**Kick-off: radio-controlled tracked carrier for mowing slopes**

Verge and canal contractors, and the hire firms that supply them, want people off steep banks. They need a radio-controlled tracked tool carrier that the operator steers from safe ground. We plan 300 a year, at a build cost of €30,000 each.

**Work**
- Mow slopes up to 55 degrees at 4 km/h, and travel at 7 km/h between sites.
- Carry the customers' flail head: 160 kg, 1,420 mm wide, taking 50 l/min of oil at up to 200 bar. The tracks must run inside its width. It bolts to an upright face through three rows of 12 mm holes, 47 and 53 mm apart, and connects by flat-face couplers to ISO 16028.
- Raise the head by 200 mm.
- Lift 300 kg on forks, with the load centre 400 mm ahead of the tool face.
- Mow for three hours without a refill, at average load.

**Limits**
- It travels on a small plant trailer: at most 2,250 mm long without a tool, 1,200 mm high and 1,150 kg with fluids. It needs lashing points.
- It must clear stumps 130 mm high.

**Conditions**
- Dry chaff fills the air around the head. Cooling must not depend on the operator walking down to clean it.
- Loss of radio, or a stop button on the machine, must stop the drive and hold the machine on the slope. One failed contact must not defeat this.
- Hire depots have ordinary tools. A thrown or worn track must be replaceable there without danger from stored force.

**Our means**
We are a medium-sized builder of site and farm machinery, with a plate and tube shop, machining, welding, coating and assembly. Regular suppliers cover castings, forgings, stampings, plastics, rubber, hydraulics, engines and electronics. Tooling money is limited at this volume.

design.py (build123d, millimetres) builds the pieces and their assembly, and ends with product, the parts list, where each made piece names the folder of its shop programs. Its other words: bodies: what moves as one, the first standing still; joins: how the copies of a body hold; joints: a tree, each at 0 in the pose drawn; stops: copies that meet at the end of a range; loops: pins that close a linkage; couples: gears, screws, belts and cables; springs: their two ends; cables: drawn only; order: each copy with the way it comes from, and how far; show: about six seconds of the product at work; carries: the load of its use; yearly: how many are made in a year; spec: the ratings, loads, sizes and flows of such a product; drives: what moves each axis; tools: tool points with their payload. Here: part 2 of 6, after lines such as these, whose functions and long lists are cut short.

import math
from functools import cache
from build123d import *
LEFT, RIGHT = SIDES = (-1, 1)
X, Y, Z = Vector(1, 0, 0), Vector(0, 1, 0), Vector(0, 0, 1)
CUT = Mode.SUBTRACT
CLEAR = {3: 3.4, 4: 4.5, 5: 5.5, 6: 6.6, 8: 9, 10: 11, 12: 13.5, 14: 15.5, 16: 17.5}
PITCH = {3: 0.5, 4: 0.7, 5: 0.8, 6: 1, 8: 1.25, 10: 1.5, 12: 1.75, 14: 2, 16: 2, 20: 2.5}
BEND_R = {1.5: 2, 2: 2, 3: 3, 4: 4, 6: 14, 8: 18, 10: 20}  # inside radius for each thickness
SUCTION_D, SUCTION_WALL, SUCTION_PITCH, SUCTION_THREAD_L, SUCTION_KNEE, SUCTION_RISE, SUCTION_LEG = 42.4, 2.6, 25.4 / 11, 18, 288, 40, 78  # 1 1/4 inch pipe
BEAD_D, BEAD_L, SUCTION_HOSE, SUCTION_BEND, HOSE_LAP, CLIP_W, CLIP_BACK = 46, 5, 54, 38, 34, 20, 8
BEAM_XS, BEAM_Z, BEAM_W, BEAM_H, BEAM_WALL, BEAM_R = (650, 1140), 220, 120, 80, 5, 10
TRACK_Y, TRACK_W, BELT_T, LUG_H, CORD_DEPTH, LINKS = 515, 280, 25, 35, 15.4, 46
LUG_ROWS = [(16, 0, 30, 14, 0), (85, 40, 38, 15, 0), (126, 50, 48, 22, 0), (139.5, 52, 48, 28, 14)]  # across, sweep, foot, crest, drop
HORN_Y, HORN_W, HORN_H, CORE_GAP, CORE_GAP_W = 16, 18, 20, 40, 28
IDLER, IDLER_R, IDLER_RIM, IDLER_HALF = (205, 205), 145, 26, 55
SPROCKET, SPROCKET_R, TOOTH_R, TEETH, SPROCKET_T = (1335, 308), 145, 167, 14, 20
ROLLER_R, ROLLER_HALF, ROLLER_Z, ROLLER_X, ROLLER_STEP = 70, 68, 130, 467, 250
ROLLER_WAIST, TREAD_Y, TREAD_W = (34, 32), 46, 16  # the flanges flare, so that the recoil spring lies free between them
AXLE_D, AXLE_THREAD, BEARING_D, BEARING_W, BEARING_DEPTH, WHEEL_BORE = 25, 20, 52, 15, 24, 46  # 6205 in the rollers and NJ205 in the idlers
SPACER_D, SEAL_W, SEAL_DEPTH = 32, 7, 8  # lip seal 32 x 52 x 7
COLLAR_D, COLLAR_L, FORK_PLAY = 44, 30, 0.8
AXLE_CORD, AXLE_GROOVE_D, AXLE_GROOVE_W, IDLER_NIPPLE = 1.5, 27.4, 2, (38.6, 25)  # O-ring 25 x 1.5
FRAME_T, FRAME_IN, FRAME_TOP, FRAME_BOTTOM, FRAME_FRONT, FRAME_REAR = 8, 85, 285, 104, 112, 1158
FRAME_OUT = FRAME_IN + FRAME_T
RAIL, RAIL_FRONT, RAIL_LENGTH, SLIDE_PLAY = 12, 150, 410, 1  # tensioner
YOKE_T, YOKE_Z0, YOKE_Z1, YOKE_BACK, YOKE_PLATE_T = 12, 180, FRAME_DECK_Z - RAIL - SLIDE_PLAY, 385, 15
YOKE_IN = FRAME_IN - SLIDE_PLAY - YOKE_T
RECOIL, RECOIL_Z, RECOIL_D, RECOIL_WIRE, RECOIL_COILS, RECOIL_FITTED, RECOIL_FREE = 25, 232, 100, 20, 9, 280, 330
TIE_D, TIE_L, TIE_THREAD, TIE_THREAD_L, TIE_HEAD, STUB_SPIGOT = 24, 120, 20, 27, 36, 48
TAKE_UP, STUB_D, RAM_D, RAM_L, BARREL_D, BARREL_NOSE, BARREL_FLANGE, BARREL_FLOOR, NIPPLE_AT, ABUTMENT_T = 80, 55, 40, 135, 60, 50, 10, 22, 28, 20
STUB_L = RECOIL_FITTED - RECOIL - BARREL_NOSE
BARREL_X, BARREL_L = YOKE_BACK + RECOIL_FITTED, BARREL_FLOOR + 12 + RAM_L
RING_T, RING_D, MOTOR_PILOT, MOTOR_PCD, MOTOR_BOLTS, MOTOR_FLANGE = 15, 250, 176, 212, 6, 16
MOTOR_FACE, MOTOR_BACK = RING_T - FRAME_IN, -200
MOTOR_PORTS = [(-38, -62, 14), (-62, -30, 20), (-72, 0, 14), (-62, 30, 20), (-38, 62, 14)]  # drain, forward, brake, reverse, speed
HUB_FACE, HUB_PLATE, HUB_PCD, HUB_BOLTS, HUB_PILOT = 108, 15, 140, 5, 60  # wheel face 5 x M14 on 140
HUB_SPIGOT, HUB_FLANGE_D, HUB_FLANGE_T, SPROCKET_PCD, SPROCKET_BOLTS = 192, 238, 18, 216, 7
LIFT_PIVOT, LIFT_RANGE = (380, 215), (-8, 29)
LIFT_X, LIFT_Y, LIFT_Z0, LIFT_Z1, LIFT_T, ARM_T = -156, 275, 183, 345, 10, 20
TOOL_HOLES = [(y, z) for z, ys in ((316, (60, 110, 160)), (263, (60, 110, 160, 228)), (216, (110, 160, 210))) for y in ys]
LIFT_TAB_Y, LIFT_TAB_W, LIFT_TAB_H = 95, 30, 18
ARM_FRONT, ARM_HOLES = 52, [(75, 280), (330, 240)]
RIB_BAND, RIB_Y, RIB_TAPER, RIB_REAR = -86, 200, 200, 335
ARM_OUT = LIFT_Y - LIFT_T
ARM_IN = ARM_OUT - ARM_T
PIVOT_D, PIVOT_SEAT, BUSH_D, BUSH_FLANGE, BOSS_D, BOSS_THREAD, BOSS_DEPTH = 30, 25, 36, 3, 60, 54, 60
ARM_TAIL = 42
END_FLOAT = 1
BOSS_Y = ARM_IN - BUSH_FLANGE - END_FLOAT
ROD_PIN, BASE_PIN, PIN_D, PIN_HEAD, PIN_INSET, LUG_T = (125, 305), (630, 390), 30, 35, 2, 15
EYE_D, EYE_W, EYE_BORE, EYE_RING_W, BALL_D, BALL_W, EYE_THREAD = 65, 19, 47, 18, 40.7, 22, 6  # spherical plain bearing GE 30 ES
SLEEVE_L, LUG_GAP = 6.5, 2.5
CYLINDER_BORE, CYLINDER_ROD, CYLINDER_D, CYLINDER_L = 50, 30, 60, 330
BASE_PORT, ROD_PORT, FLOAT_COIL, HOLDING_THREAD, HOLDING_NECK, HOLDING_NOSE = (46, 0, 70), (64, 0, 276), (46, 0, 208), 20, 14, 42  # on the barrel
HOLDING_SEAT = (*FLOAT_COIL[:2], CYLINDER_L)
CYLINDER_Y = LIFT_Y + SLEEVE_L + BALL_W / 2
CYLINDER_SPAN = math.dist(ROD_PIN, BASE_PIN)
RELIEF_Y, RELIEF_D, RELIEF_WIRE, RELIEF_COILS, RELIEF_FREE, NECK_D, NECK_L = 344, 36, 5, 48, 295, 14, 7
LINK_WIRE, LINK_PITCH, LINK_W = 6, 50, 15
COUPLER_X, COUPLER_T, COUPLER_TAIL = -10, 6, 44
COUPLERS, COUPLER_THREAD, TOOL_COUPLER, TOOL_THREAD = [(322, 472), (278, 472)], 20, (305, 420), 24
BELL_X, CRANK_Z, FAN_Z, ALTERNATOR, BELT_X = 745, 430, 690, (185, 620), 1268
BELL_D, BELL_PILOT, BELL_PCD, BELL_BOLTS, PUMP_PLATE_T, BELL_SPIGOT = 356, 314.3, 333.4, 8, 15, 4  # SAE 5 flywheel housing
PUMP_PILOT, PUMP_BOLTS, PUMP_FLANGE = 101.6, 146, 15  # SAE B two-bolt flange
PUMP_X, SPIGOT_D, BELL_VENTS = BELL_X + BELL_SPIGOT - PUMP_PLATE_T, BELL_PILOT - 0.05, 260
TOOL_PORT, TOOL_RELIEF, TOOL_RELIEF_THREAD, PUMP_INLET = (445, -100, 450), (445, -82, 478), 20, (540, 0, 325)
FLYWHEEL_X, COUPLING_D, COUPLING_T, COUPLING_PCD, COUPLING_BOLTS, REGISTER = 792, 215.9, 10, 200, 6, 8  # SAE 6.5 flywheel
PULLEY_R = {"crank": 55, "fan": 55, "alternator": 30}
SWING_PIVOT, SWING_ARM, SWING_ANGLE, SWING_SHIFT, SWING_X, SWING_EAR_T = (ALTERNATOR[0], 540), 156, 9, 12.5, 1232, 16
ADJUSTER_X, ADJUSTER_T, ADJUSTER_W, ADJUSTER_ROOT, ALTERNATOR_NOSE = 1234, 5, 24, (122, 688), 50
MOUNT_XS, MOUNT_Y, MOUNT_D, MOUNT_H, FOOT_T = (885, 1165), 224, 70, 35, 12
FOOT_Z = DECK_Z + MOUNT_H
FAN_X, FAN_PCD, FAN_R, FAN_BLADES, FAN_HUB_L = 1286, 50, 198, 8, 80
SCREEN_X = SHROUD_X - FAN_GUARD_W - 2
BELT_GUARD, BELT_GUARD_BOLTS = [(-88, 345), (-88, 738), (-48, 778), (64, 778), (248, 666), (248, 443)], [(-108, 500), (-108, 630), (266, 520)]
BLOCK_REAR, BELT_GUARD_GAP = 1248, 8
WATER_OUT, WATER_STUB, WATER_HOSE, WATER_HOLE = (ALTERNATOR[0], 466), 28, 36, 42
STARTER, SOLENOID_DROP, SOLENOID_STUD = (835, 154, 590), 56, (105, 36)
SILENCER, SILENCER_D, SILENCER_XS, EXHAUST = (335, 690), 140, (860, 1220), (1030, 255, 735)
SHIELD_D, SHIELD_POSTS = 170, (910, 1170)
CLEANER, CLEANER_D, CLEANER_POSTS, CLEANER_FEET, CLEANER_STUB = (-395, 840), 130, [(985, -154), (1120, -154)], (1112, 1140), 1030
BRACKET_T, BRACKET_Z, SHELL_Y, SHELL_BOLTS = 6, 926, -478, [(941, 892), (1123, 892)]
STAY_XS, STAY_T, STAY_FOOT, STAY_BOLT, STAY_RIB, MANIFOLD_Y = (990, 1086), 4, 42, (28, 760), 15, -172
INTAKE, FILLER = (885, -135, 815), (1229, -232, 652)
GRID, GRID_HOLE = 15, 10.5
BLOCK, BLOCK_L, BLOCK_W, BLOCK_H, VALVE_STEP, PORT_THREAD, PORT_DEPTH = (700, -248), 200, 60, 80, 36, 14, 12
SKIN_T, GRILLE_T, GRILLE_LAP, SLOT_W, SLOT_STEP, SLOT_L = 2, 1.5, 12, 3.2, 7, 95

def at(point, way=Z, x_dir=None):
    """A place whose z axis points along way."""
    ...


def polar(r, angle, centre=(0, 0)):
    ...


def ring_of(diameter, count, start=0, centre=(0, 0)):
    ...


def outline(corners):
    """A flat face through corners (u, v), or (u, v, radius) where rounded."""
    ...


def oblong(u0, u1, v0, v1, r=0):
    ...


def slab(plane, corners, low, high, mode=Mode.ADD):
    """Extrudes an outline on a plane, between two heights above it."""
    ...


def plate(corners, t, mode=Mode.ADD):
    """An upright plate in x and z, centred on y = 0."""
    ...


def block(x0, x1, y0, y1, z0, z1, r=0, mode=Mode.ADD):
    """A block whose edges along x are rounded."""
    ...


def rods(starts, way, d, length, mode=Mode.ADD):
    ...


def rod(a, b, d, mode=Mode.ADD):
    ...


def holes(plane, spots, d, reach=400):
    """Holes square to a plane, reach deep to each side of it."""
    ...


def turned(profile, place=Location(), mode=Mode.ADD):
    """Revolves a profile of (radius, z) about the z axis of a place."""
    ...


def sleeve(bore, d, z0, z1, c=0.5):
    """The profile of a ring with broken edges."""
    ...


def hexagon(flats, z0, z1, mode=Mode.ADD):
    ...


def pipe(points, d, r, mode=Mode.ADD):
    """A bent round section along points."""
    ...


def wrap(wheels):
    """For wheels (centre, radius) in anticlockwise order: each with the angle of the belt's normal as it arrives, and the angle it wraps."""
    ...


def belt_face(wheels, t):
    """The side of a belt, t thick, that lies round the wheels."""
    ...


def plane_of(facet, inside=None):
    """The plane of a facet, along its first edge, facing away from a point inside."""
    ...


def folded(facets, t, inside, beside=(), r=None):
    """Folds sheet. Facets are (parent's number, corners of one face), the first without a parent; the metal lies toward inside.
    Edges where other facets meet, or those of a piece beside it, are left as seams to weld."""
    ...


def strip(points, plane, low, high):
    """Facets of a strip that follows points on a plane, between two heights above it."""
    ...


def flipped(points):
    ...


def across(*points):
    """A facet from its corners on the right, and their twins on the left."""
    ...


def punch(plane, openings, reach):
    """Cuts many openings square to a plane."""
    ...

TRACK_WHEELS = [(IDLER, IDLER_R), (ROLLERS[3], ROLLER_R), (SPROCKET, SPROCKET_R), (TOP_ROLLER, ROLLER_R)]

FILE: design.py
def on_track(link):
    """The plane on the belt's inner face at so many links round from the sprocket's rearmost tooth: x along, z outward."""
    arcs, runs = wrap(TRACK_WHEELS), []
    for (c, r, start, span), (c2, r2, _, _) in zip(arcs, arcs[1:] + arcs[:1]):
        runs += [(math.radians(span) * (r + CORD_DEPTH), c, r, start, span), (math.dist(polar(r, start + span, c), polar(r2, start + span, c2)), c, r, start + span, 0)]
    total = sum(run[0] for run in runs)
    s = (sum(run[0] for run in runs[:4]) + runs[4][0] * (-runs[4][3] % 360) / runs[4][4] + link * total / LINKS) % total
    for length, c, r, start, span in runs:
        if s <= length:
            angle = start + span * s / length
            u, v = polar(0 if span else s, angle + 90, polar(r, angle, c))
            return Plane((u, 0, v), Plane.XZ.from_local_coords(polar(1, angle + 90)), Plane.XZ.from_local_coords(polar(1, angle)))
        s -= length


@cache
def make_track():
    """Rubber on steel cords and iron cores, 280 x 72 x 46, with staggered chevron lugs."""
    def section(link, y, foot, crest, z0, z1):
        plane = on_track(link)
        return Wire.make_polygon([plane.from_local_coords(p) for p in ((-foot / 2, y, z0), (foot / 2, y, z0), (crest / 2, y, z1), (-crest / 2, y, z1))])
    with BuildPart() as p:
        extrude(Plane.XZ * belt_face(TRACK_WHEELS, BELT_T), TRACK_W / 2, both=True)
        lugs = [Solid.make_loft([section(k + 0.55 + s / 4 - sweep / 72, s * y, foot, crest, BELT_T - 6, BELT_T + LUG_H - drop - crest ** 2 / 1600) for y, sweep, foot, crest, drop in LUG_ROWS], True)
                for k in range(LINKS) for s in SIDES]
        horns = [Solid.extrude(Face(section(k + 0.5, s * HORN_Y, 30, 14, 4, -HORN_H)), on_track(k + 0.5).y_dir * s * HORN_W) for k in range(LINKS) for s in SIDES]
        add(lugs + horns)
        add([Solid.extrude(Face(section(k, -CORE_GAP_W / 2, CORE_GAP, CORE_GAP, -6, BELT_T + 3)), on_track(k).y_dir * CORE_GAP_W) for k in range(LINKS)], mode=CUT)
    return p.part


def wheel_bore(half):
    """The upper half of a wheel's bore: seat for bearing and seal, with a lead-in."""
    r = BEARING_D / 2 - 0.008  # M7, for an outer ring that turns
    return [(r + 1, half), (r, half - 1), (r, half - BEARING_DEPTH), (WHEEL_BORE / 2, half - BEARING_DEPTH)]


def both_ends(half):
    return half + [(c[0], -c[1], *c[2:]) for c in reversed(half)]


ROLLER_OUTSIDE = [(*ROLLER_WAIST, 8), (ROLLER_R, TREAD_Y), (ROLLER_R, TREAD_Y + TREAD_W), (ROLLER_R - 2, TREAD_Y + TREAD_W + 2), (36, ROLLER_HALF)]
IDLER_OUTSIDE = [(IDLER_R, IDLER_RIM / 2 - 2), (IDLER_R - 2, IDLER_RIM / 2), (IDLER_R - 18, IDLER_RIM / 2, 4), (IDLER_R - 24, 7, 6), (39, 9, 10), (37, IDLER_HALF)]


@cache
def make_roller():
    with BuildPart() as p:
        turned(both_ends(ROLLER_OUTSIDE + wheel_bore(ROLLER_HALF)))
    return p.part


@cache
def make_idler():
    """Grease goes in between the bearings, and drives dirt out past the seals' lips."""
    with BuildPart() as p:
        turned(both_ends(IDLER_OUTSIDE + wheel_bore(IDLER_HALF)))
        rods([(0, 0, IDLER_NIPPLE[1])], -X, 10, IDLER_NIPPLE[0] + 1, CUT)
    return p.part


AXLE_R = AXLE_D / 2 - 0.005


def threaded_end(thread, shoulder, tip):
    """Profile from a shoulder at z to the tip of a thread, with its relief."""
    r, way, pitch = thread / 2, math.copysign(1, tip - shoulder), PITCH[thread]
    root = r - 0.7 * pitch
    return [(root, shoulder), (root, shoulder + way * 1.6 * pitch), (r, shoulder + way * 2.3 * pitch), (r, tip - way * 0.7 * pitch), (root, tip), (0, tip)]


AXLE_SHOULDER, AXLE_TIP, IDLER_AXLE_HALF = FRAME_OUT - 3, FRAME_OUT + 29, FRAME_IN - SLIDE_PLAY / 2


@cache
def make_roller_axle():
    with BuildPart() as p:
        turned(both_ends([(AXLE_R, AXLE_SHOULDER - 1), (AXLE_R - 1, AXLE_SHOULDER), *threaded_end(AXLE_THREAD, AXLE_SHOULDER, AXLE_TIP)]))
    return p.part


@cache
def make_idler_axle():
    with BuildPart() as p:
        turned(sleeve(0, 2 * AXLE_R, -IDLER_AXLE_HALF, IDLER_AXLE_HALF, 2.5))
    return p.part


def spacer(length, collar=False):
    """A collar keeps it in the middle of the wheel's bore until the axle is through."""
    with BuildPart() as p:
        turned(sleeve(AXLE_D + 0.1, SPACER_D, 0, length, 0.8))
        if collar:
            turned(oblong(SPACER_D / 2 - 1, COLLAR_D / 2, (length - COLLAR_L) / 2, (length + COLLAR_L) / 2))
    return p.part


SPACER_L = FRAME_IN - ROLLER_HALF + BEARING_DEPTH - BEARING_W - FORK_PLAY / 2


@cache
def make_seal_spacer():
    return spacer(SPACER_L)


AXLE_GROOVE = [(SPACER_L + s * AXLE_GROOVE_W) / 2 for s in SIDES]


@cache
def make_idler_sleeve():
    """No nut clamps it: an O-ring seals its bore, and holds it against the drag of the lip."""
    with BuildPart() as p:
        add(spacer(SPACER_L))
        turned(oblong(AXLE_D / 2, AXLE_GROOVE_D / 2, *AXLE_GROOVE), mode=CUT)
    return p.part


@cache
def make_sleeve_seal():
    with BuildPart() as p:
        Torus((AXLE_D + AXLE_CORD) / 2, AXLE_CORD / 2)
    return p.part


@cache
def make_roller_spacer():
    return spacer(2 * (ROLLER_HALF - BEARING_DEPTH), True)


@cache
def make_idler_spacer():
    return spacer(2 * (IDLER_HALF - BEARING_DEPTH), True)


def plain_ring(bore, d, height):
    with BuildPart() as p:
        turned(oblong(bore / 2, d / 2, 0, height))
    return p.part


@cache
def make_bearing_inner():
    return plain_ring(AXLE_D, 33.6, BEARING_W)


@cache
def make_bearing_outer():
    with BuildPart() as p:
        turned([(16.85, 0.3), (22, 0.3), (22, 0), (BEARING_D / 2, 0), (BEARING_D / 2, BEARING_W), (22, BEARING_W), (22, BEARING_W - 0.3), (16.85, BEARING_W - 0.3)])
    return p.part


@cache
def make_idler_bearing_inner():
    """Its rib faces outward, and takes the side load."""
    with BuildPart() as p:
        turned([(AXLE_D / 2, 0), (15.75, 0), (15.75, BEARING_W - 3), (17.3, BEARING_W - 3), (17.3, BEARING_W), (AXLE_D / 2, BEARING_W)])
    return p.part


@cache
def make_idler_bearing_outer():
    with BuildPart() as p:
        turned([(15.8, 3), (22, 3), (22, 0), (BEARING_D / 2, 0), (BEARING_D / 2, BEARING_W), (22, BEARING_W), (22, BEARING_W - 3.1), (15.8, BEARING_W - 3.1)])
    return p.part


@cache
def make_lip_seal():
    return plain_ring(SPACER_D, BEARING_D, SEAL_W)


@cache
def make_yoke_arm():
    with BuildPart() as p:
        plate(oblong(IDLER[0] - 45, YOKE_BACK, YOKE_Z0, YOKE_Z1, 4), YOKE_T)
        holes(Plane.XZ, [IDLER], AXLE_D)
    return p.part


@cache
def make_yoke_plate():
    """Its lower edge passes over the first roller."""
    r, low, high = RECOIL_D / 2, ROLLER_Z + ROLLER_R + 6 - RECOIL_Z, YOKE_Z1 - RECOIL_Z
    with BuildPart() as p:
        slab(Plane.XY, twin([(30, -r, 5), (40, low, 5), (YOKE_IN, low, 0), (YOKE_IN, high, 0), (YOKE_IN - 11, r, 5)]), 0, YOKE_PLATE_T)
        holes(Plane.XY, [(0, 0)], STUB_SPIGOT + 0.4)
    return p.part


TIE_SEAT, TIE_BORE, TIE_POCKET = STUB_L + RECOIL - TIE_L, TIE_D + 1, TIE_HEAD + 2


@cache
def make_yoke_stub():
    """Guides the spring; the tie screw's head bears in its pocket."""
    r, spigot, pocket, bore = STUB_D / 2, STUB_SPIGOT / 2, TIE_POCKET / 2, TIE_BORE / 2
    with BuildPart() as p:
        turned([(pocket, -10), (spigot - 0.5, -10), (spigot, -9.5), (spigot, 0), (r, 0), (r, STUB_L - 2), (r - 2, STUB_L), (bore, STUB_L), (bore, TIE_SEAT), (pocket, TIE_SEAT)])
    return p.part


@cache
def make_tie_screw():
    with BuildPart() as p:
        turned([(0, -TIE_THREAD_L), (TIE_THREAD / 2, -TIE_THREAD_L), (TIE_THREAD / 2, 0), (TIE_D / 2, 0), (TIE_D / 2, TIE_L), (TIE_HEAD / 2, TIE_L), (TIE_HEAD / 2, TIE_L + 16), (0, TIE_L + 16)])
        hexagon(12, TIE_L + 8, TIE_L + 16, CUT)
    return p.part


@cache
def make_recoil_spring():
    return plain_ring(RECOIL_D - 2 * RECOIL_WIRE, RECOIL_D, RECOIL_FITTED)


RAM_GROOVE, RAM_ROOT, RAM_THREAD, TIE_TAPPED, TIE_DRILLED = RAM_L - 10, RAM_D / 2 - 2, 26, TIE_THREAD_L + 6, TIE_THREAD_L + 14


@cache
def make_tension_ram():
    """From the abutment along z."""
    r = RAM_D / 2 - 0.03
    with BuildPart() as p:
        turned([(r - 1, 0), (r, 1), (r, RAM_GROOVE - 1.7), (RAM_ROOT, RAM_GROOVE - 1.7), (RAM_ROOT, RAM_GROOVE + 1.7), (r, RAM_GROOVE + 1.7), (r, RAM_L - 1), (r - 1, RAM_L), (0, RAM_L),
                (0, RAM_THREAD + 6), (5.1, RAM_THREAD + 6), (5.1, RAM_THREAD), (6, RAM_THREAD), (6, 0)])
    return p.part


@cache
def make_ram_seal():
    with BuildPart() as p:
        Torus(18.75, 1.25)
    return p.part


@cache
def make_tension_barrel():
    """Its flange seats the spring; its nose takes the tie screw and stops the recoil."""
    r, a, nose, flange = BARREL_D / 2, RAM_D / 2, STUB_D / 2, RECOIL_D / 2 - 1
    with BuildPart() as p:
        turned([(0, -BARREL_NOSE), (nose - 2, -BARREL_NOSE), (nose, 2 - BARREL_NOSE), (nose, 0), (flange - 1, 0), (flange, 1), (flange, BARREL_FLANGE - 1), (flange - 1, BARREL_FLANGE), (r, BARREL_FLANGE),
                (r, BARREL_L - 1), (r - 1, BARREL_L), (a + 1, BARREL_L), (a, BARREL_L - 3), (a, BARREL_FLOOR), (0, BARREL_FLOOR)])
        rods([(0, 0, -BARREL_NOSE)], Z, TIE_THREAD, TIE_TAPPED, CUT)
        rods([(0, 0, -BARREL_NOSE)], Z, TIE_THREAD - PITCH[TIE_THREAD], TIE_DRILLED, CUT)
        rod((0, 0, NIPPLE_AT), (r, 0, NIPPLE_AT), 10, CUT)
    return p.part


@cache
def make_grease_nipple():
    with BuildPart() as p:
        turned([(0, -8), (5, -8), (5, 0), (3, 0), (2.5, 12), (3.3, 14), (2.5, 17), (0, 17)])
        hexagon(11, 0, 7)
    return p.part


@cache
def make_eye_nipple():
    with BuildPart() as p:
        add(screw_in(EYE_THREAD, 5, [(2.2, 0), (2.2, 6), (3.25, 8), (2.2, 10), (0, 10)]))
        hexagon(7, 0, 3)
    return p.part


@cache
def make_wheel_motor():
    """Radial pistons, two speeds, spring-applied disc brake; the shaft runs in its own taper roller bearings."""
    with BuildPart() as p:
        turned([(0, MOTOR_BACK - 18), (55, MOTOR_BACK - 18, 6), (55, MOTOR_BACK), (86, MOTOR_BACK, 8), (86, MOTOR_FACE - 16), (MOTOR_PILOT / 2 - 0.03, MOTOR_FACE - 14), (MOTOR_PILOT / 2 - 0.03, MOTOR_FACE),
                (120, MOTOR_FACE), (120, MOTOR_FACE + MOTOR_FLANGE), (82, MOTOR_FACE + MOTOR_FLANGE), (80, 0, 10), (62, 30, 10), (62, HUB_FACE - 26), (35.05, HUB_FACE - 26), (35.05, -40), (0, -40)])
        holes(Plane.XY.offset(MOTOR_FACE + 8), ring_of(MOTOR_PCD, MOTOR_BOLTS), CLEAR[12], 9)
        for x, y, d in MOTOR_PORTS:
            rods([(x, y, MOTOR_BACK - 14)], Z, d, 20)
    return p.part


@cache
def make_motor_shaft():
    with BuildPart() as p:
        turned([(0, -39.9), (35, -39.9), (35, HUB_FACE - 25.9), (82, HUB_FACE - 25.9), (82, HUB_FACE), (HUB_PILOT / 2 - 0.03, HUB_FACE), (HUB_PILOT / 2 - 0.03, HUB_FACE + 7), (HUB_PILOT / 2 - 1, HUB_FACE + 8), (0, HUB_FACE + 8)])
        holes(Plane.XY, ring_of(HUB_PCD, HUB_BOLTS, 180), 14)
    return p.part


HUB_SEAT, HUB_TOP = SPROCKET_T / 2, HUB_FACE + HUB_PLATE
HUB_OUTSIDE = [(HUB_FLANGE_D / 2, HUB_SEAT), (HUB_FLANGE_D / 2, HUB_SEAT + HUB_FLANGE_T), (101, HUB_SEAT + HUB_FLANGE_T, 5), (99, HUB_TOP - 4), (95, HUB_TOP)]
HUB_INSIDE = [(84, HUB_FACE), (84, HUB_FACE - 2.5), (88, HUB_FACE - 2.5, 3), (90, HUB_SEAT - 8)]


@cache
def make_sprocket_hub():
    seat, top, skirt, spigot, pilot = HUB_SEAT, HUB_TOP, HUB_INSIDE[-1][1], HUB_SPIGOT / 2 - 0.03, HUB_PILOT / 2
    with BuildPart() as p:
        turned([(spigot - 1, skirt), (spigot, skirt + 1), (spigot, seat), *HUB_OUTSIDE, (pilot + 3, top), (pilot, top - 3), (pilot, HUB_FACE + 1), (pilot + 1, HUB_FACE), *HUB_INSIDE])
        holes(Plane.XY.offset(top), ring_of(HUB_PCD, HUB_BOLTS, 180), CLEAR[14], 20)
        holes(Plane.XY.offset(seat), ring_of(SPROCKET_PCD, SPROCKET_BOLTS), 10, 25)
    return p.part


@cache
def make_sprocket():
    with BuildPart() as p:
        rod((0, 0, -SPROCKET_T / 2), (0, 0, SPROCKET_T / 2), 2 * SPROCKET_R)
        tooth = outline([(SPROCKET_R - 6, -18), (TOOTH_R, -8, 6), (TOOTH_R, 8, 6), (SPROCKET_R - 6, 18)])
        extrude([tooth.rotate(Axis.Z, 360 * k / TEETH) for k in range(TEETH)], SPROCKET_T / 2, both=True)
        fillet([e for e in p.edges().filter_by(Axis.Z) if abs(math.hypot(e.center().X, e.center().Y) - SPROCKET_R) < 0.01], 5)
        holes(Plane.XY, [(0, 0)], HUB_SPIGOT + 0.3)
        holes(Plane.XY, ring_of(SPROCKET_PCD, SPROCKET_BOLTS), CLEAR[10])
    return p.part


# ---------------------------------------------------------------- lift

@cache
def make_lift_plate():
    front = across((LIFT_X, LIFT_Y, LIFT_Z0), (LIFT_X, LIFT_Y, LIFT_Z1))
    cheek = [(x, LIFT_Y, z) for x, z in ((LIFT_X, LIFT_Z0), (LIFT_X, LIFT_Z1), (-33, 381), (20, 381), (165, 336), (165, 166))]
    with BuildPart() as p:
        folded([(None, front), (0, cheek), (0, flipped(cheek))], LIFT_T, (0, 0, 260))
        for y in (s * LIFT_TAB_Y for s in SIDES):
            slab(Plane.YZ, [(y - LIFT_TAB_W / 2, LIFT_Z1), (y + LIFT_TAB_W / 2, LIFT_Z1), *[(y + s * 12, LIFT_Z1 + LIFT_TAB_H, 10) for s in (RIGHT, LEFT)]], LIFT_X, LIFT_X + LIFT_T)
        plate([(-88, 238, 20), (35, 234, 24), (30, 310, 28), (-88, 308, 30)], 2 * LIFT_Y + 2, CUT)
        holes(Plane.YZ.offset(LIFT_X), [(s * y, z) for y, z in TOOL_HOLES for s in SIDES], 12, 12)
        holes(Plane.XZ, [ROD_PIN], PIN_D)
    return p.part


@cache
def make_lift_rib():
    """Runs on round the hull's nose as a flange on cheeks and arms, so that a side load bends the frame and not the pivots."""
    # Welded in where the plate's lower edge would be folded back
    side = [(LIFT_X + LIFT_T, ARM_OUT, BEND_R[LIFT_T]), (ARM_FRONT, ARM_OUT, 0), (ARM_FRONT, ARM_IN, 0), (RIB_REAR, ARM_IN, 0), (RIB_REAR, ARM_IN - 12, 5), (RIB_TAPER, RIB_Y, 50), (RIB_BAND, RIB_Y, 30)]
    with BuildPart() as p:
        slab(Plane.XY, side + [(x, -y, r) for x, y, r in reversed(side)], 0, LIFT_T)
    return p.part


@cache
def make_lift_arm():
    x, z = LIFT_PIVOT
    with BuildPart() as p:
        plate([(ARM_FRONT, LIFT_Z0, 2), (x + ARM_TAIL, z - 48, 38), (x + ARM_TAIL, z + 36, 40), (140, 352, 30), (ARM_FRONT, 352, 8)], ARM_T)
        plate([(95, 212, 14), (300, 205, 14), (180, 268, 14), (95, 255, 14)], ARM_T, CUT)
        holes(Plane.XZ, [LIFT_PIVOT], BUSH_D)
        holes(Plane.XZ, [ROD_PIN], PIN_D)
        rod((x, 0, z), (x + ARM_TAIL, 0, z), 10, CUT)  # for the grease nipple
        holes(Plane.XZ, ARM_HOLES, CLEAR[8])  # hold it down for boring
    return p.part


@cache
def make_pivot_bush():
    a, r = PIVOT_D / 2 + 0.09, BUSH_D / 2 + 0.03  # pressed in, it keeps 0.16 of play
    with BuildPart() as p:
        turned([(a + 0.5, -BUSH_FLANGE), (24, -BUSH_FLANGE), (24, 0), (r, 0), (r, ARM_T - 1.5), (r - 0.5, ARM_T - 0.5), (a + 0.5, ARM_T - 0.5), (a, ARM_T - 1), (a, 0.5 - BUSH_FLANGE)])
        rod((0, 0, ARM_T / 2), (BUSH_D, 0, ARM_T / 2), 4, CUT)
    return p.part


@cache
def make_pivot_bar():
    """Passes through both hull sides; a pin is screwed into each end."""
    r, a = BOSS_D / 2, PIVOT_D / 2
    end = [(r, 1), (r - 1, 0), (a + 1, 0), (a, 1), (a, PIVOT_SEAT), (6, PIVOT_SEAT), (6, BOSS_THREAD), (5.1, BOSS_THREAD), (5.1, BOSS_DEPTH), (0, BOSS_DEPTH)]
    with BuildPart() as p:
        turned(both_ends([(radius, BOSS_Y - depth) for radius, depth in end]))
    return p.part


PIVOT_HEAD = ARM_OUT - BOSS_Y + END_FLOAT


@cache
def make_pivot_pin():
    r, a = PIVOT_D / 2 - 0.02, CLEAR[12] / 2
    with BuildPart() as p:
        turned([(a, -PIVOT_SEAT), (r - 1, -PIVOT_SEAT), (r, 1 - PIVOT_SEAT), (r, PIVOT_HEAD), (24, PIVOT_HEAD), (24, PIVOT_HEAD + 5), (23, PIVOT_HEAD + 6), (a, PIVOT_HEAD + 6)])
    return p.part


LUG_YS = [CYLINDER_Y - (BALL_W + LUG_T) / 2, CYLINDER_Y + (BALL_W + LUG_T) / 2 + LUG_GAP]


def cylinder_lug(bore):
    x, z = BASE_PIN
    foot = BEAM_Z + BEAM_H / 2
    with BuildPart() as p:
        plate([(x - 32, foot), (x + 68, foot), (x + 42, z + 32, 30), (x - 32, z + 32, 28)], LUG_T)
        holes(Plane.XZ, [BASE_PIN], bore)
    return p.part


@cache
def make_inner_lug():
    return cylinder_lug(PIN_D)


@cache
def make_outer_lug():
    return cylinder_lug(PIN_HEAD)


def cylinder_pin(start):
    """Runs outward from its thread; its lock nut draws its shoulder onto the bearing's ball, and its neck takes the relief spring."""
    r, head, shoulder = PIN_D / 2 - 0.015, PIN_HEAD / 2 - 0.03, CYLINDER_Y + BALL_W / 2 - start
    near, far = (RELIEF_Y - start + s * NECK_L / 2 for s in SIDES)
    with BuildPart() as p:
        turned([*threaded_end(20, 0, -30)[::-1], (r - 1, 0), (r, 1), (r, shoulder), (head, shoulder), (head, near - 1), (head - 1, near), (NECK_D / 2, near), (NECK_D / 2, far),
                (11, far), (11, far + 4), (10, far + 5), (0, far + 5)])
    return p.part


@cache
def make_rod_pin():
    """Goes through cheek and arm."""
    return cylinder_pin(ARM_IN + PIN_INSET)


@cache
def make_rod_sleeve():
    """Holds the ball of the rod's eye off the cheek."""
    with BuildPart() as p:
        turned(sleeve(PIN_D + 0.1, PIN_HEAD + 1, 0, SLEEVE_L))
    return p.part


@cache
def make_base_pin():
    """Its head slides in the outer lug, so that the nut clamps the ball to the inner lug alone."""
    return cylinder_pin(LUG_YS[0] - LUG_T / 2 + PIN_INSET)


@cache
def make_eye_bearing_inner():
    with BuildPart() as p:
        Sphere(BALL_D / 2)
        Box(EYE_BORE, EYE_BORE, BALL_W, mode=Mode.INTERSECT)
        holes(Plane.XY, [(0, 0)], PIN_D)
    return p.part


@cache
def make_eye_bearing_outer():
    with BuildPart() as p:
        turned(sleeve(0, EYE_BORE, -EYE_RING_W / 2, EYE_RING_W / 2))
        Sphere(BALL_D / 2 + 0.04, mode=CUT)
    return p.part


def rod_pin_at(angle):
    """Where the rod's eye is, with the lift raised by an angle."""
    dx, dz = ROD_PIN[0] - LIFT_PIVOT[0], ROD_PIN[1] - LIFT_PIVOT[1]
    return polar(math.hypot(dx, dz), math.degrees(math.atan2(dz, dx)) - angle, LIFT_PIVOT)


STROKE = [round(CYLINDER_SPAN - math.dist(rod_pin_at(a), BASE_PIN), 2) for a in LIFT_RANGE]  # rod drawn in
PISTON_Z, PISTON_T = 270, 24


EYE_NIPPLES = [at((0, 0, -EYE_D / 2), -Z), at((EYE_D / 2, 0, CYLINDER_SPAN), X)]  # base, rod


def cylinder_eye(z, nipple):
    """Its seat is M7, for the bearing's outer ring."""
    rod((0, -EYE_W / 2, z), (0, EYE_W / 2, z), EYE_D)
    holes(Plane.XZ, [(0, z)], EYE_BORE - 0.02)
    rod(nipple.position, (0, 0, z), EYE_THREAD, CUT)

@cache
def make_cylinder_barrel():
    """From the base eye along z. The block on the rod side takes the counterbalance valve, whose pilot line comes from the base port,
    and a float valve that passes round it through a 0.6 orifice: with the rated load that is 1.7 l/min, or 10 degrees a second."""
    r, a, foot = CYLINDER_D / 2, CYLINDER_BORE / 2, ROD_PORT[2] - 20
    with BuildPart() as p:
        turned([(0, 18), (r - 6, 18), (r, 36), (r, CYLINDER_L - 2), (r - 2, CYLINDER_L), (CYLINDER_ROD / 2 + 0.03, CYLINDER_L), (CYLINDER_ROD / 2 + 0.03, PISTON_Z + PISTON_T - STROKE[0]), (a, PISTON_Z + PISTON_T - STROKE[0]),
                (a, PISTON_Z - STROKE[1]), (0, PISTON_Z - STROKE[1])])
        for s in SIDES:
            block(-r, r, s * EYE_W / 2, s * r, 0, 44, mode=CUT)
        cylinder_eye(0, EYE_NIPPLES[0])
        rod((a + 1, 0, BASE_PORT[2]), BASE_PORT, 20)
        block(a + 1, ROD_PORT[0], -15, 15, foot, CYLINDER_L, 3)
        rod((*FLOAT_COIL[:2], foot), FLOAT_COIL, 28)
        pipe([(38, y, z) for y, z in ((0, BASE_PORT[2]), (25, BASE_PORT[2]), (25, CYLINDER_L - 34), (0, CYLINDER_L - 34))], 6, 12)
        add(Pos(HOLDING_SEAT) * holding_nose(0.06), mode=CUT)
        rods([ROD_PORT], -X, PORT_THREAD, PORT_DEPTH, CUT)
    return p.part


def holding_nose(play=0):
    """The counterbalance valve's thread and nose, or with play its cavity."""
    with BuildPart() as p:
        rods([(0, 0, 0)], -Z, HOLDING_THREAD, HOLDING_NECK)
        rods([(0, 0, 0)], -Z, 16 + play, HOLDING_NOSE + 20 * play)
    return p.part


@cache
def make_counterbalance_valve():
    """Shuts in the rod side up to 210 bar, against 103 at the rated load; 24 bar on the base side then open it as far as the lift valve's flow asks."""
    with BuildPart() as p:
        add(holding_nose())
        turned([(0, 0), (10, 0), (10, 32), (7, 34), (7, 42, 2), (0, 42)])
        hexagon(24, 0, 12)
    return p.part


@cache
def make_cylinder_rod():
    with BuildPart() as p:
        turned([(0, PISTON_Z), (CYLINDER_BORE / 2 - 0.03, PISTON_Z), (CYLINDER_BORE / 2 - 0.03, PISTON_Z + PISTON_T), (CYLINDER_ROD / 2, PISTON_Z + PISTON_T), (CYLINDER_ROD / 2, CYLINDER_SPAN - 18), (0, CYLINDER_SPAN - 18)])
        for s in SIDES:
            block(-CYLINDER_ROD, CYLINDER_ROD, s * EYE_W / 2, s * CYLINDER_ROD, CYLINDER_SPAN - 34, CYLINDER_SPAN, mode=CUT)
        cylinder_eye(CYLINDER_SPAN, EYE_NIPPLES[1])
    return p.part


@cache
def make_chain_link():
    """Its first inner end is at the origin; it runs along -z."""
    with BuildPart() as p:
        with BuildLine(Plane.XZ) as path:
            r, z0, z1 = (LINK_W + LINK_WIRE) / 2, -LINK_W / 2, LINK_W / 2 - LINK_PITCH
            Line((r, z1), (r, z0))
            ThreePointArc((r, z0), (0, z0 + r), (-r, z0))
            Line((-r, z0), (-r, z1))
            ThreePointArc((-r, z1), (0, z1 - r), (r, z1))
        add(Solid.sweep(Face(Wire.make_circle(LINK_WIRE / 2, Plane((r, 0, z1), z_dir=Z))), path.wire()))
    return p.part


RELIEF_START = LINK_PITCH - NECK_D / 2 - RELIEF_WIRE / 2 - 0.1  # hooked in a chain link on each pin
RELIEF_FITTED = round(CYLINDER_SPAN - 2 * RELIEF_START, 1)


@cache
def make_relief_spring():
    return plain_ring(RELIEF_D - 2 * RELIEF_WIRE, RELIEF_D, RELIEF_FITTED)


@cache
def make_coupler_plate():
    with BuildPart() as p:
        slab(Plane.YZ, [(LIFT_Y, 326), (LIFT_Y + 22, 326, 10), (LIFT_Y + 58, 398, 20), (346, 498, 22), (254, 498, 22), (254, 440, 15), (LIFT_Y, 400, 10)], -COUPLER_T / 2, COUPLER_T / 2)
        holes(Plane.YZ, COUPLERS, COUPLER_THREAD + 0.6)
        holes(Plane.YZ, [TOOL_COUPLER], TOOL_THREAD + 0.6)
    return p.part


def coupler(thread, port, length):
    """Flat-face half to ISO 16028, with a bulkhead thread."""
    body = [(14, 0), (14, 41), (16, 42), (16, 56), (14.5, 57), (14.5, 68), (18, 70), (18, 81), (17, 82), (17, 86), (18, 87), (18, 98), (16, 100), (10, 100), (10, 98), (0, 98)]
    with BuildPart() as p:
        turned([(0, -COUPLER_TAIL), (port / 2, -COUPLER_TAIL), (port / 2, -26), (thread / 2, -24), (thread / 2, 0), *[(r, z * length / 100) for r, z in body]])
        hexagon(32, 0, 12)
        hexagon(30, 0.2 * length, 0.36 * length)
    return p.part


@cache
def make_coupler():
    return coupler(COUPLER_THREAD, PORT_THREAD, 100)


@cache
def make_tool_coupler():
    return coupler(TOOL_THREAD, TOOL_THREAD, 120)


HOSE_END_KNEE = Vector(0, 0, 34)
HOSE_END_TIP = HOSE_END_KNEE + Vector(*polar(62, 38)[::-1]).rotate(Axis.X, 90)


def hose_end(port, flats, tube, ferrule):
    """Swivel nut, elbow and crimped ferrule."""
    with BuildPart() as p:
        hexagon(flats, 0, 20)
        pipe([(0, 0, 18), HOSE_END_KNEE, HOSE_END_TIP], tube, 14)
        rod(HOSE_END_KNEE + (HOSE_END_TIP - HOSE_END_KNEE) * 0.35, HOSE_END_TIP, ferrule)
        rod((0, 0, 0), (0, 0, 14), port, CUT)
    return p.part


@cache
def make_hose_end():
    return hose_end(PORT_THREAD, 19, 12, 21)


@cache
def make_tool_hose_end():
    return hose_end(TOOL_THREAD, 30, 16, 27)


# ---------------------------------------------------------------- engine, pumps and coolers

CRANK = Plane((0, 0, CRANK_Z), Y, X)
BELL_HOLES = ring_of(BELL_PCD, BELL_BOLTS, 180 / BELL_BOLTS)
STAY_BOLTS = [(x + STAY_BOLT[0], STAY_BOLT[1]) for x in STAY_XS]
CYLINDER_XS = [925 + 100 * k for k in range(3)]
SWING_CLAMP = polar(SWING_ARM, 90, SWING_PIVOT)


@cache
def make_engine():
    """Three cylinders, flywheel forward, with a deep sump for slopes."""
    with BuildPart() as p:
        turned([(0, BELL_X), (BELL_D / 2, BELL_X), (BELL_D / 2, BELL_X + 55), (150, 835), (0, 835)], Location(CRANK))
        block(830, 1212, -128, 128, 345, 490, 25)
        block(835, 1212, -102, 102, 480, 700, 8)
        block(845, 1200, -120, 120, 275, 346, 18)
        block(860, 1060, -105, 105, 195, 300, 25)
        block(848, 1205, -95, 95, 700, 792, 6)
        slab(Plane.XZ, [(862, 790), (1190, 790), (1190, 878, 25), (862, 878, 25)], -85, 58)
        slab(Plane.YZ, [(-110, 360, 40), (120, 360, 40), (120, 640, 40), (-222, 700, 45), (-232, 560, 50)], 1210, BLOCK_REAR)
        rod((1205, 0, FAN_Z), (BLOCK_REAR + 4, 0, FAN_Z), 96)
        rod((1200, 30, 770), (1245, 30, 770), 64)
        rod((1225, 30, 770), (1225, 30, 835), WATER_STUB)
        block(BLOCK_REAR - 12, BLOCK_REAR, 115, BELT_GUARD_BOLTS[-1][0] + 14, BELT_GUARD[-1][1] + 2, ALTERNATOR[1] - 10, 12)  # the alternator's bracket, with the water inlet
        rod((BLOCK_REAR, *WATER_OUT), (SCREEN_X - 6, *WATER_OUT), WATER_STUB)
        rods([(x, y, 878) for x in CYLINDER_XS for y in (-38, 65)], Z, 14, 7)
        rods([(x, s * 95, 776) for x in range(870, 1200, 80) for s in SIDES], Z, 14, 24)
        rods([(1210, y, z) for y, z in ((-208, 681), (-214, 620), (-212, 565), (-165, 485), (-130, 425))], -X, 16, 8)
        for x in range(860, 1200, 65):
            block(x, x + 10, -110, 110, 485, 690)
        block(845, 1175, MANIFOLD_Y, -90, 728, 792, 16)
        rod((*INTAKE[:2], 780), INTAKE, 48)
        rods([(x, y, 790) for x, y in CLEANER_POSTS], Z, 30, BRACKET_Z - BRACKET_T - 790)
        block(875, 1175, 90, 160, 705, 768, 25)
        rod((EXHAUST[0], 140, EXHAUST[2]), EXHAUST, 56)
        plate_at = Plane.XZ.offset(-EXHAUST[1])
        slab(plate_at, oblong(EXHAUST[0] - 58, EXHAUST[0] + 58, EXHAUST[2] - 30, EXHAUST[2] + 30, 18), 0, MANIFOLD_FLANGE)
        for x in MOUNT_XS:
            for s in SIDES:
                slab(Plane.YZ, [(s * 100, FOOT_Z), (s * (MOUNT_Y + 28), FOOT_Z), (s * (MOUNT_Y + 28), FOOT_Z + FOOT_T), (s * (MOUNT_Y - 26), FOOT_Z + FOOT_T), (s * 100, FOOT_Z + 62)], x - 28, x + 28)
        rod((SWING_X, *SWING_PIVOT), (BLOCK_REAR, *SWING_PIVOT), 32)
        (y, z), r = ADJUSTER_ROOT, ADJUSTER_W / 2
        slab(Plane.YZ, [(y - 58, z - 58), (y - 16, z - 58), (y + r, z - r, r), (y + r, z + r, r - 1), (y - r, z + r, r)], ADJUSTER_X, BLOCK_REAR)
        block(985, 1212, -112, -95, 580, 680)
        block(845, 877, -205, -100, 690, 715)
        rod((FILLER[0], -200, FILLER[2]), FILLER, 34)
        holes(Plane.XY.offset(FOOT_Z), [(x, s * MOUNT_Y) for x in MOUNT_XS for s in SIDES], CLEAR[10], 14)
        rods([(x, y, BRACKET_Z - BRACKET_T) for x, y in CLEANER_POSTS], -Z, 12, 30, CUT)
        rods([(EXHAUST[0] + s * 44, *EXHAUST[1:]) for s in SIDES], -Y, CLEAR[8], MANIFOLD_FLANGE, CUT)
        rods([CRANK.from_local_coords((*h, BELL_X)) for h in BELL_HOLES], X, 10, 24, CUT)
        rod((BELL_X, 0, CRANK_Z), (824, 0, CRANK_Z), BELL_PILOT, CUT)
        rod((BELL_X, 0, CRANK_Z), (1300, 0, CRANK_Z), 50.06, CUT)
        rod((1210, 0, FAN_Z), (1300, 0, FAN_Z), 20.06, CUT)
        (y, z), r = ALTERNATOR, ALTERNATOR_NOSE + 2
        block(1210, BLOCK_REAR, y - r - SWING_SHIFT, y + r + SWING_SHIFT, z - r - 1, z + r + 1, r, CUT)  # room for the alternator's swing
        rod((SWING_X, *SWING_PIVOT), (BLOCK_REAR, *SWING_PIVOT), 10, CUT)
        rod((ADJUSTER_X, *ADJUSTER_ROOT), (BLOCK_REAR, *ADJUSTER_ROOT), 8, CUT)
        rods([(BLOCK_REAR, *h) for h in BELT_GUARD_BOLTS], -X, 6, 12, CUT)
        rods([(x, MANIFOLD_Y, z) for x, z in STAY_BOLTS], Y, 8, 20, CUT)
    return p.part


@cache
def make_injection_pump():
    with BuildPart() as p:
        block(1075, 1210, -205, -112, 570, 680, 18)
        block(985, 1080, -196, -112, 585, 665, 25)
        rod((935, -160, 625), (990, -160, 625), 48)
        rod((1030, -215, 610), (1030, -190, 610), 44)
        rods([(x, -212, z) for x in (1095, 1140, 1185) for z in (595, 655)], Y, 14, 10)
        for k, x in enumerate(CYLINDER_XS):
            start, y, top = 1105 + 35 * k, -186 - 9 * (2 - k), 812 + 9 * (2 - k)
            rod((start, -186, 675), (start, -186, 706), 20)
            pipe([(start, -186, 700), (start, -186, 722), (x + 25, y, 760 - 14 * (2 - k)), (x + 25, y, top), (x + 25, -76, top)], 6, 12)
            rod((x + 25, -76, 792), (x + 25, -76, 845), 22)
    return p.part


@cache
def make_oil_filler_cap():
    with BuildPart() as p:
        turned([(0, 0), (17, 0), (17, 10), (23, 10), (23, 24, 4), (0, 24)])
        block(-22, 22, -4, 4, 20, 34, 3)
    return p.part


@cache
def make_filter_can():
    with BuildPart() as p:
        turned([(0, 0), (40, 0), (40, 10), (38, 12), (38, 95, 12), (0, 95)])
    return p.part


@cache
def make_starter():
    """Its solenoid hangs below it, away from the exhaust."""
    with BuildPart() as p:
        turned([(0, 0), (44, 0), (44, 40), (40, 44), (40, 185, 8), (0, 185)])
        block(-52, -30, -25, 25, 0, 20)
        rod((0, -SOLENOID_DROP, 20), (0, -SOLENOID_DROP, 125), 48)
        rods([(0, -SOLENOID_DROP, SOLENOID_STUD[0])], X, 20, SOLENOID_STUD[1] + 10)
    return p.part


@cache
def make_alternator():
    """It hangs by two ears: the lower turns on the pivot screw, and the upper is clamped in the adjuster's slot."""
    r = ALTERNATOR_NOSE
    with BuildPart() as p:
        turned([(0, 1125), (52, 1125, 8), (56, 1150), (60, 1150), (60, 1205), (62, 1205), (62, 1209), (r, 1209.5), (r, BLOCK_REAR), (8.53, BLOCK_REAR), (8.53, 1200), (0, 1200)])
        for (_, z), w, bore, x0, x1 in ((SWING_PIVOT, 15, 10.2, SWING_X - SWING_EAR_T, SWING_X), (SWING_CLAMP, 12, 8, ADJUSTER_X, BLOCK_REAR)):
            eye = z - ALTERNATOR[1]
            root, tip = math.copysign(r - 15, eye), eye + math.copysign(w, eye)
            slab(Plane.XY, [(-w - 12, root), (w + 12, root), (w - 2, tip, w - 2), (2 - w, tip, w - 2)], x0, x1)
            rod((0, eye, x0), (0, eye, x1), bore, CUT)
    return p.part


@cache
def make_belt_adjuster():
    """A link from the timing case; its slot is an arc about the alternator's pivot."""
    inner, middle, outer = (polar(SWING_ARM, 90 + k * SWING_ANGLE, SWING_PIVOT) for k in (1, 0, -1))
    with BuildPart() as p:
        with BuildSketch(Plane.YZ.offset(ADJUSTER_X)):
            arc = Edge.make_three_point_arc(inner, middle, outer)
            SlotArc(arc, ADJUSTER_W)
            SlotArc(Edge.make_line(ADJUSTER_ROOT, inner), ADJUSTER_W - 2)
            SlotArc(arc, CLEAR[8], mode=CUT)
        extrude(amount=-ADJUSTER_T)
        holes(Plane.YZ.offset(ADJUSTER_X), [ADJUSTER_ROOT], CLEAR[8])
    return p.part


def pulley(name, hub):
    """The profile of a V pulley, from its hub's radius round the rim and back."""
    r = PULLEY_R[name]
    return [(hub, BELT_X - 11), (r + 7, BELT_X - 11), (r + 7, BELT_X - 6.5), (r, BELT_X - 5), (r, BELT_X + 5), (r + 7, BELT_X + 6.5), (r + 7, BELT_X + 11), (hub, BELT_X + 11)]


@cache
def make_alternator_pulley():
    with BuildPart() as p:
        turned([(0, 1200.1), (8.5, 1200.1), (8.5, BLOCK_REAR + 0.1), (14, BLOCK_REAR + 0.1), *pulley("alternator", 14), (0, BELT_X + 11)])
    return p.part


@cache
def make_crankshaft():
    with BuildPart() as p:
        turned([(0, FLYWHEEL_X), (COUPLING_D / 2, FLYWHEEL_X), (COUPLING_D / 2, FLYWHEEL_X - REGISTER), (150, FLYWHEEL_X - REGISTER), (150, 823.9), (25, 823.9), (25, BLOCK_REAR + 0.1), (32, BLOCK_REAR + 0.1), *pulley("crank", 32), (0, BELT_X + 11)])
        rods([(*h, FLYWHEEL_X) for h in ring_of(COUPLING_PCD, COUPLING_BOLTS)], Z, 8, 20, CUT)
    return p.part


@cache
def make_fan_pulley():
    with BuildPart() as p:
        turned([(0, 1210.1), (10, 1210.1), (10, BLOCK_REAR + 4.1), (20, BLOCK_REAR + 4.1), *pulley("fan", 20)[:-1], (36, BELT_X + 11), (36, FAN_X), (0, FAN_X)])
        rods([(*h, FAN_X) for h in ring_of(FAN_PCD, 4)], -Z, 8, 20, CUT)
    return p.part


BELT_WHEELS = [((0, CRANK_Z), PULLEY_R["crank"]), (ALTERNATOR, PULLEY_R["alternator"]), ((0, FAN_Z), PULLEY_R["fan"])]


@cache
def make_fan_belt():
    with BuildPart() as p:
        extrude(Plane.YZ.offset(BELT_X) * belt_face(BELT_WHEELS, 8), 5, both=True)
    return p.part


@cache
def make_fan():
    """Blades on a hub that turns them over by oil pressure, fed through a swivel in its middle."""
    with BuildPart() as p:
        turned([(0, 0), (36, 0), (36, 28), (68, 32), (68, FAN_HUB_L + 12, 8), (40, FAN_HUB_L + 12), (40, FAN_HUB_L - 12), (10, FAN_HUB_L - 12), (10, FAN_HUB_L + 12), (0, FAN_HUB_L + 12)])
        chord = lambda r, w, pitch: Wire.make_polygon([Plane((r, 0, 62), (0, *polar(1, pitch)), X).from_local_coords(c) for c in oblong(-w / 2, w / 2, -2, 2)])
        blade = Solid.make_loft([chord(60, 44, 45), chord(110, 78, 36), chord(FAN_R - 5, 92, 26)], True)
        add([blade.rotate(Axis.Z, 360 * k / FAN_BLADES) for k in range(FAN_BLADES)])
        holes(Plane.XY, ring_of(FAN_PCD, 4), CLEAR[8])
    return p.part


def pump_plate_blank():
    with BuildPart() as p:
        rod((0, 0, 0), (0, 0, PUMP_PLATE_T), BELL_D)
        holes(Plane.XY, [(0, 0)], PUMP_PILOT)
        holes(Plane.XY, BELL_HOLES, CLEAR[10])
        holes(Plane.XY, ring_of(PUMP_BOLTS, 2), 12)
        holes(Plane.XY, ring_of(BELL_VENTS, 4, 45), CLEAR[8])  # vent and drain the housing, and hold the plate down for milling
    return p.part


@cache
def make_pump_plate():
    """Its spigot in the flywheel housing centres the pumps on the crankshaft."""
    face, r = PUMP_PLATE_T - BELL_SPIGOT, SPIGOT_D / 2
    with BuildPart() as p:
        add(pump_plate_blank())
        turned([(BELL_D, face), (BELL_D, PUMP_PLATE_T), (r - 1, PUMP_PLATE_T), (r, PUMP_PLATE_T - 1), (r, face)], mode=CUT)
    return p.part


def spline_shaft(z0, z1, mode, play=0):
    # A 13-tooth SAE B spline
    slab(Plane.XY, [polar((11, 11, 9.4, 9.4)[k % 4] + play, 360 * k / 52) for k in range(52)], z0, z1, mode)


@cache
def make_coupling():
    """Its rim sits in the flywheel's register."""
    r = (COUPLING_D - 0.06) / 2
    with BuildPart() as p:
        turned([(0, 752), (28, 752), (28, 768), (70, 772), (70, FLYWHEEL_X - COUPLING_T), (r, FLYWHEEL_X - COUPLING_T), (r, FLYWHEEL_X - 1), (r - 1, FLYWHEEL_X), (0, FLYWHEEL_X)])
        spline_shaft(750, FLYWHEEL_X, CUT, 0.03)
        holes(Plane.XY.offset(FLYWHEEL_X), ring_of(COUPLING_PCD, COUPLING_BOLTS), CLEAR[8], 20)
    return p.part


@cache
def make_pump_shaft():
    with BuildPart() as p:
        turned([(0, 660.1), (20, 660.1), (20, 689.9), (12.5, 689.9), (12.5, 750), (0, 750)])
        spline_shaft(750, 786, Mode.ADD)
    return p.part


PUMP_XS, PUMP_COIL_XS = (515, 365, 290), (560, 650)


@cache
def make_travel_pump():
    """Two closed-circuit piston pumps in one case, with charge pump, relief valves, proportional controls, and the valves for brakes and speed range.
    The stack's beaded inlet is here, near the mounts, where the engine rocks least."""
    with BuildPart() as p:
        slab(CRANK, oblong(-88, 88, -56, 56, 30), PUMP_X - PUMP_FLANGE, PUMP_X)
        rod((PUMP_X, 0, CRANK_Z), (PUMP_X + 9, 0, CRANK_Z), PUMP_PILOT - 0.05)
        rod((660, 0, CRANK_Z), (PUMP_X, 0, CRANK_Z), 104)
        block(PUMP_XS[0], 668, -72, 72, CRANK_Z - 68, CRANK_Z + 62, 22)
        for x in PUMP_COIL_XS:
            block(x - 22, x + 18, -35, 35, CRANK_Z + 60, CRANK_Z + 98, 4)
            rod((x, -85, CRANK_Z + 81), (x, 85, CRANK_Z + 81), 32)
            rods([(x - 10, -88, CRANK_Z + dz) for dz in (-25, 25)], Y, 24, 176)
        rod(PUMP_INLET, (*PUMP_INLET[:2], CRANK_Z - 50), SUCTION_D)
        rods([PUMP_INLET], Z, BEAD_D, BEAD_L)
        holes(CRANK.offset(PUMP_X), ring_of(PUMP_BOLTS, 2), CLEAR[12], 16)
        turned([(0, 660), (20.05, 660), (20.05, 690), (12.55, 690), (12.55, 750), (0, 750)], Location(CRANK), CUT)
    return p.part


@cache
def make_tool_pump():
    with BuildPart() as p:
        slab(CRANK, oblong(-65, 65, -46, 46, 24), PUMP_XS[0] - 14, PUMP_XS[0])
        block(PUMP_XS[1], PUMP_XS[0] - 13, -62, 62, CRANK_Z - 62, CRANK_Z + 58, 24)
        block(410, 460, -30, 30, CRANK_Z + 55, CRANK_Z + 92, 4)
        rod((435, 0, CRANK_Z + 76), (435, 70, CRANK_Z + 76), 30)
        block(TOOL_PORT[0] - 20, TOOL_PORT[0] + 20, TOOL_PORT[1], -50, TOOL_PORT[2] - 22, TOOL_RELIEF[2], 3)
        rods([TOOL_RELIEF], -Z, TOOL_RELIEF_THREAD, 16, CUT)
    return p.part


@cache
def make_tool_relief_valve():
    """Spills from the pressure port to the pump's inlet."""
    with BuildPart() as p:
        add(screw_in(TOOL_RELIEF_THREAD, 14, [(10, 0), (10, 34), (7, 36), (7, 44, 2), (0, 44)]))
        hexagon(24, 0, 12)
    return p.part


@cache
def make_gear_pump():
    with BuildPart() as p:
        block(PUMP_XS[2], PUMP_XS[1], -42, 42, CRANK_Z - 66, CRANK_Z + 36, 20)
        rod((322, -56, CRANK_Z - 15), (322, 56, CRANK_Z - 15), 24)
    return p.part


@cache
def make_engine_mount():
    """A steel bell over a cup, bonded with rubber; they meet after 2 mm, whichever way."""
    r = MOUNT_D / 2
    with BuildPart() as p:
        turned([(0, 0), (r, 0), (r, 3), (r - 5, 4), (r - 5, 12), (r, 12), (r, MOUNT_H, 6), (0, MOUNT_H)])
        rods([(0, 0, 0), (0, 0, MOUNT_H - 15)], Z, 10, 15, CUT)
    return p.part


SILENCER_FLANGE, MANIFOLD_FLANGE = 10, 14


@cache
def make_silencer():
    (x0, x1), r, (y, z) = SILENCER_XS, SILENCER_D / 2, SILENCER
    with BuildPart() as p:
        turned([(0, x0), (r, x0, 14), (r, x1, 14), (0, x1)], at((0, y, z), X))
        rod(EXHAUST, (EXHAUST[0], y - 20, EXHAUST[2]), 48)
        slab(Plane.XZ.offset(-EXHAUST[1]), oblong(EXHAUST[0] - 58, EXHAUST[0] + 58, EXHAUST[2] - 30, EXHAUST[2] + 30, 18), -SILENCER_FLANGE, 0)
        pipe([(x1 - 5, y, z - 20), (x1 + 50, y, z - 20), (x1 + 85, y + 50, z - 30)], 42, 45)
        rods([(x, y, z) for x in SHIELD_POSTS], Y, 16, SHIELD_D / 2 - SKIN_T)
        rods([(x, y + SHIELD_D / 2, z) for x in SHIELD_POSTS], -Y, 6, 16, CUT)
        holes(Plane.XZ.offset(-EXHAUST[1]), [(EXHAUST[0] + s * 44, EXHAUST[2]) for s in SIDES], 8, 13)
    return p.part


@cache
def make_heat_shield():
    """Folded round the silencer's outer side, and perforated."""
    (x0, x1), (y, z), r = SILENCER_XS, SILENCER, SHIELD_D / 2
    corners = [polar(r / math.cos(math.pi / 8), 45 * k - 67.5, (y, z)) for k in range(5)]
    facets = strip(corners, Plane.YZ, x0, x1)
    with BuildPart() as p:
        folded(facets, SKIN_T, (x0, y, z))
        for k, (_, facet) in enumerate(facets):
            cells = [oblong(u, u + GRID_HOLE, v, v + GRID_HOLE) for u in range(12, x1 - x0 - 15, 18) for v in (14, 30, 46) if k != 1 or all(abs(x0 + u + 5 - post) > 16 for post in SHIELD_POSTS)]
            punch(plane_of(facet), cells, 3)
        holes(Plane.XZ.offset(-y - r), [(x, z) for x in SHIELD_POSTS], CLEAR[6], 3)
    return p.part


CLEANER_TOP = BRACKET_Z - BRACKET_T
CLEANER_OUTLET = (935, CLEANER[0] + CLEANER_D / 2 + 25, CLEANER[1] + 22)
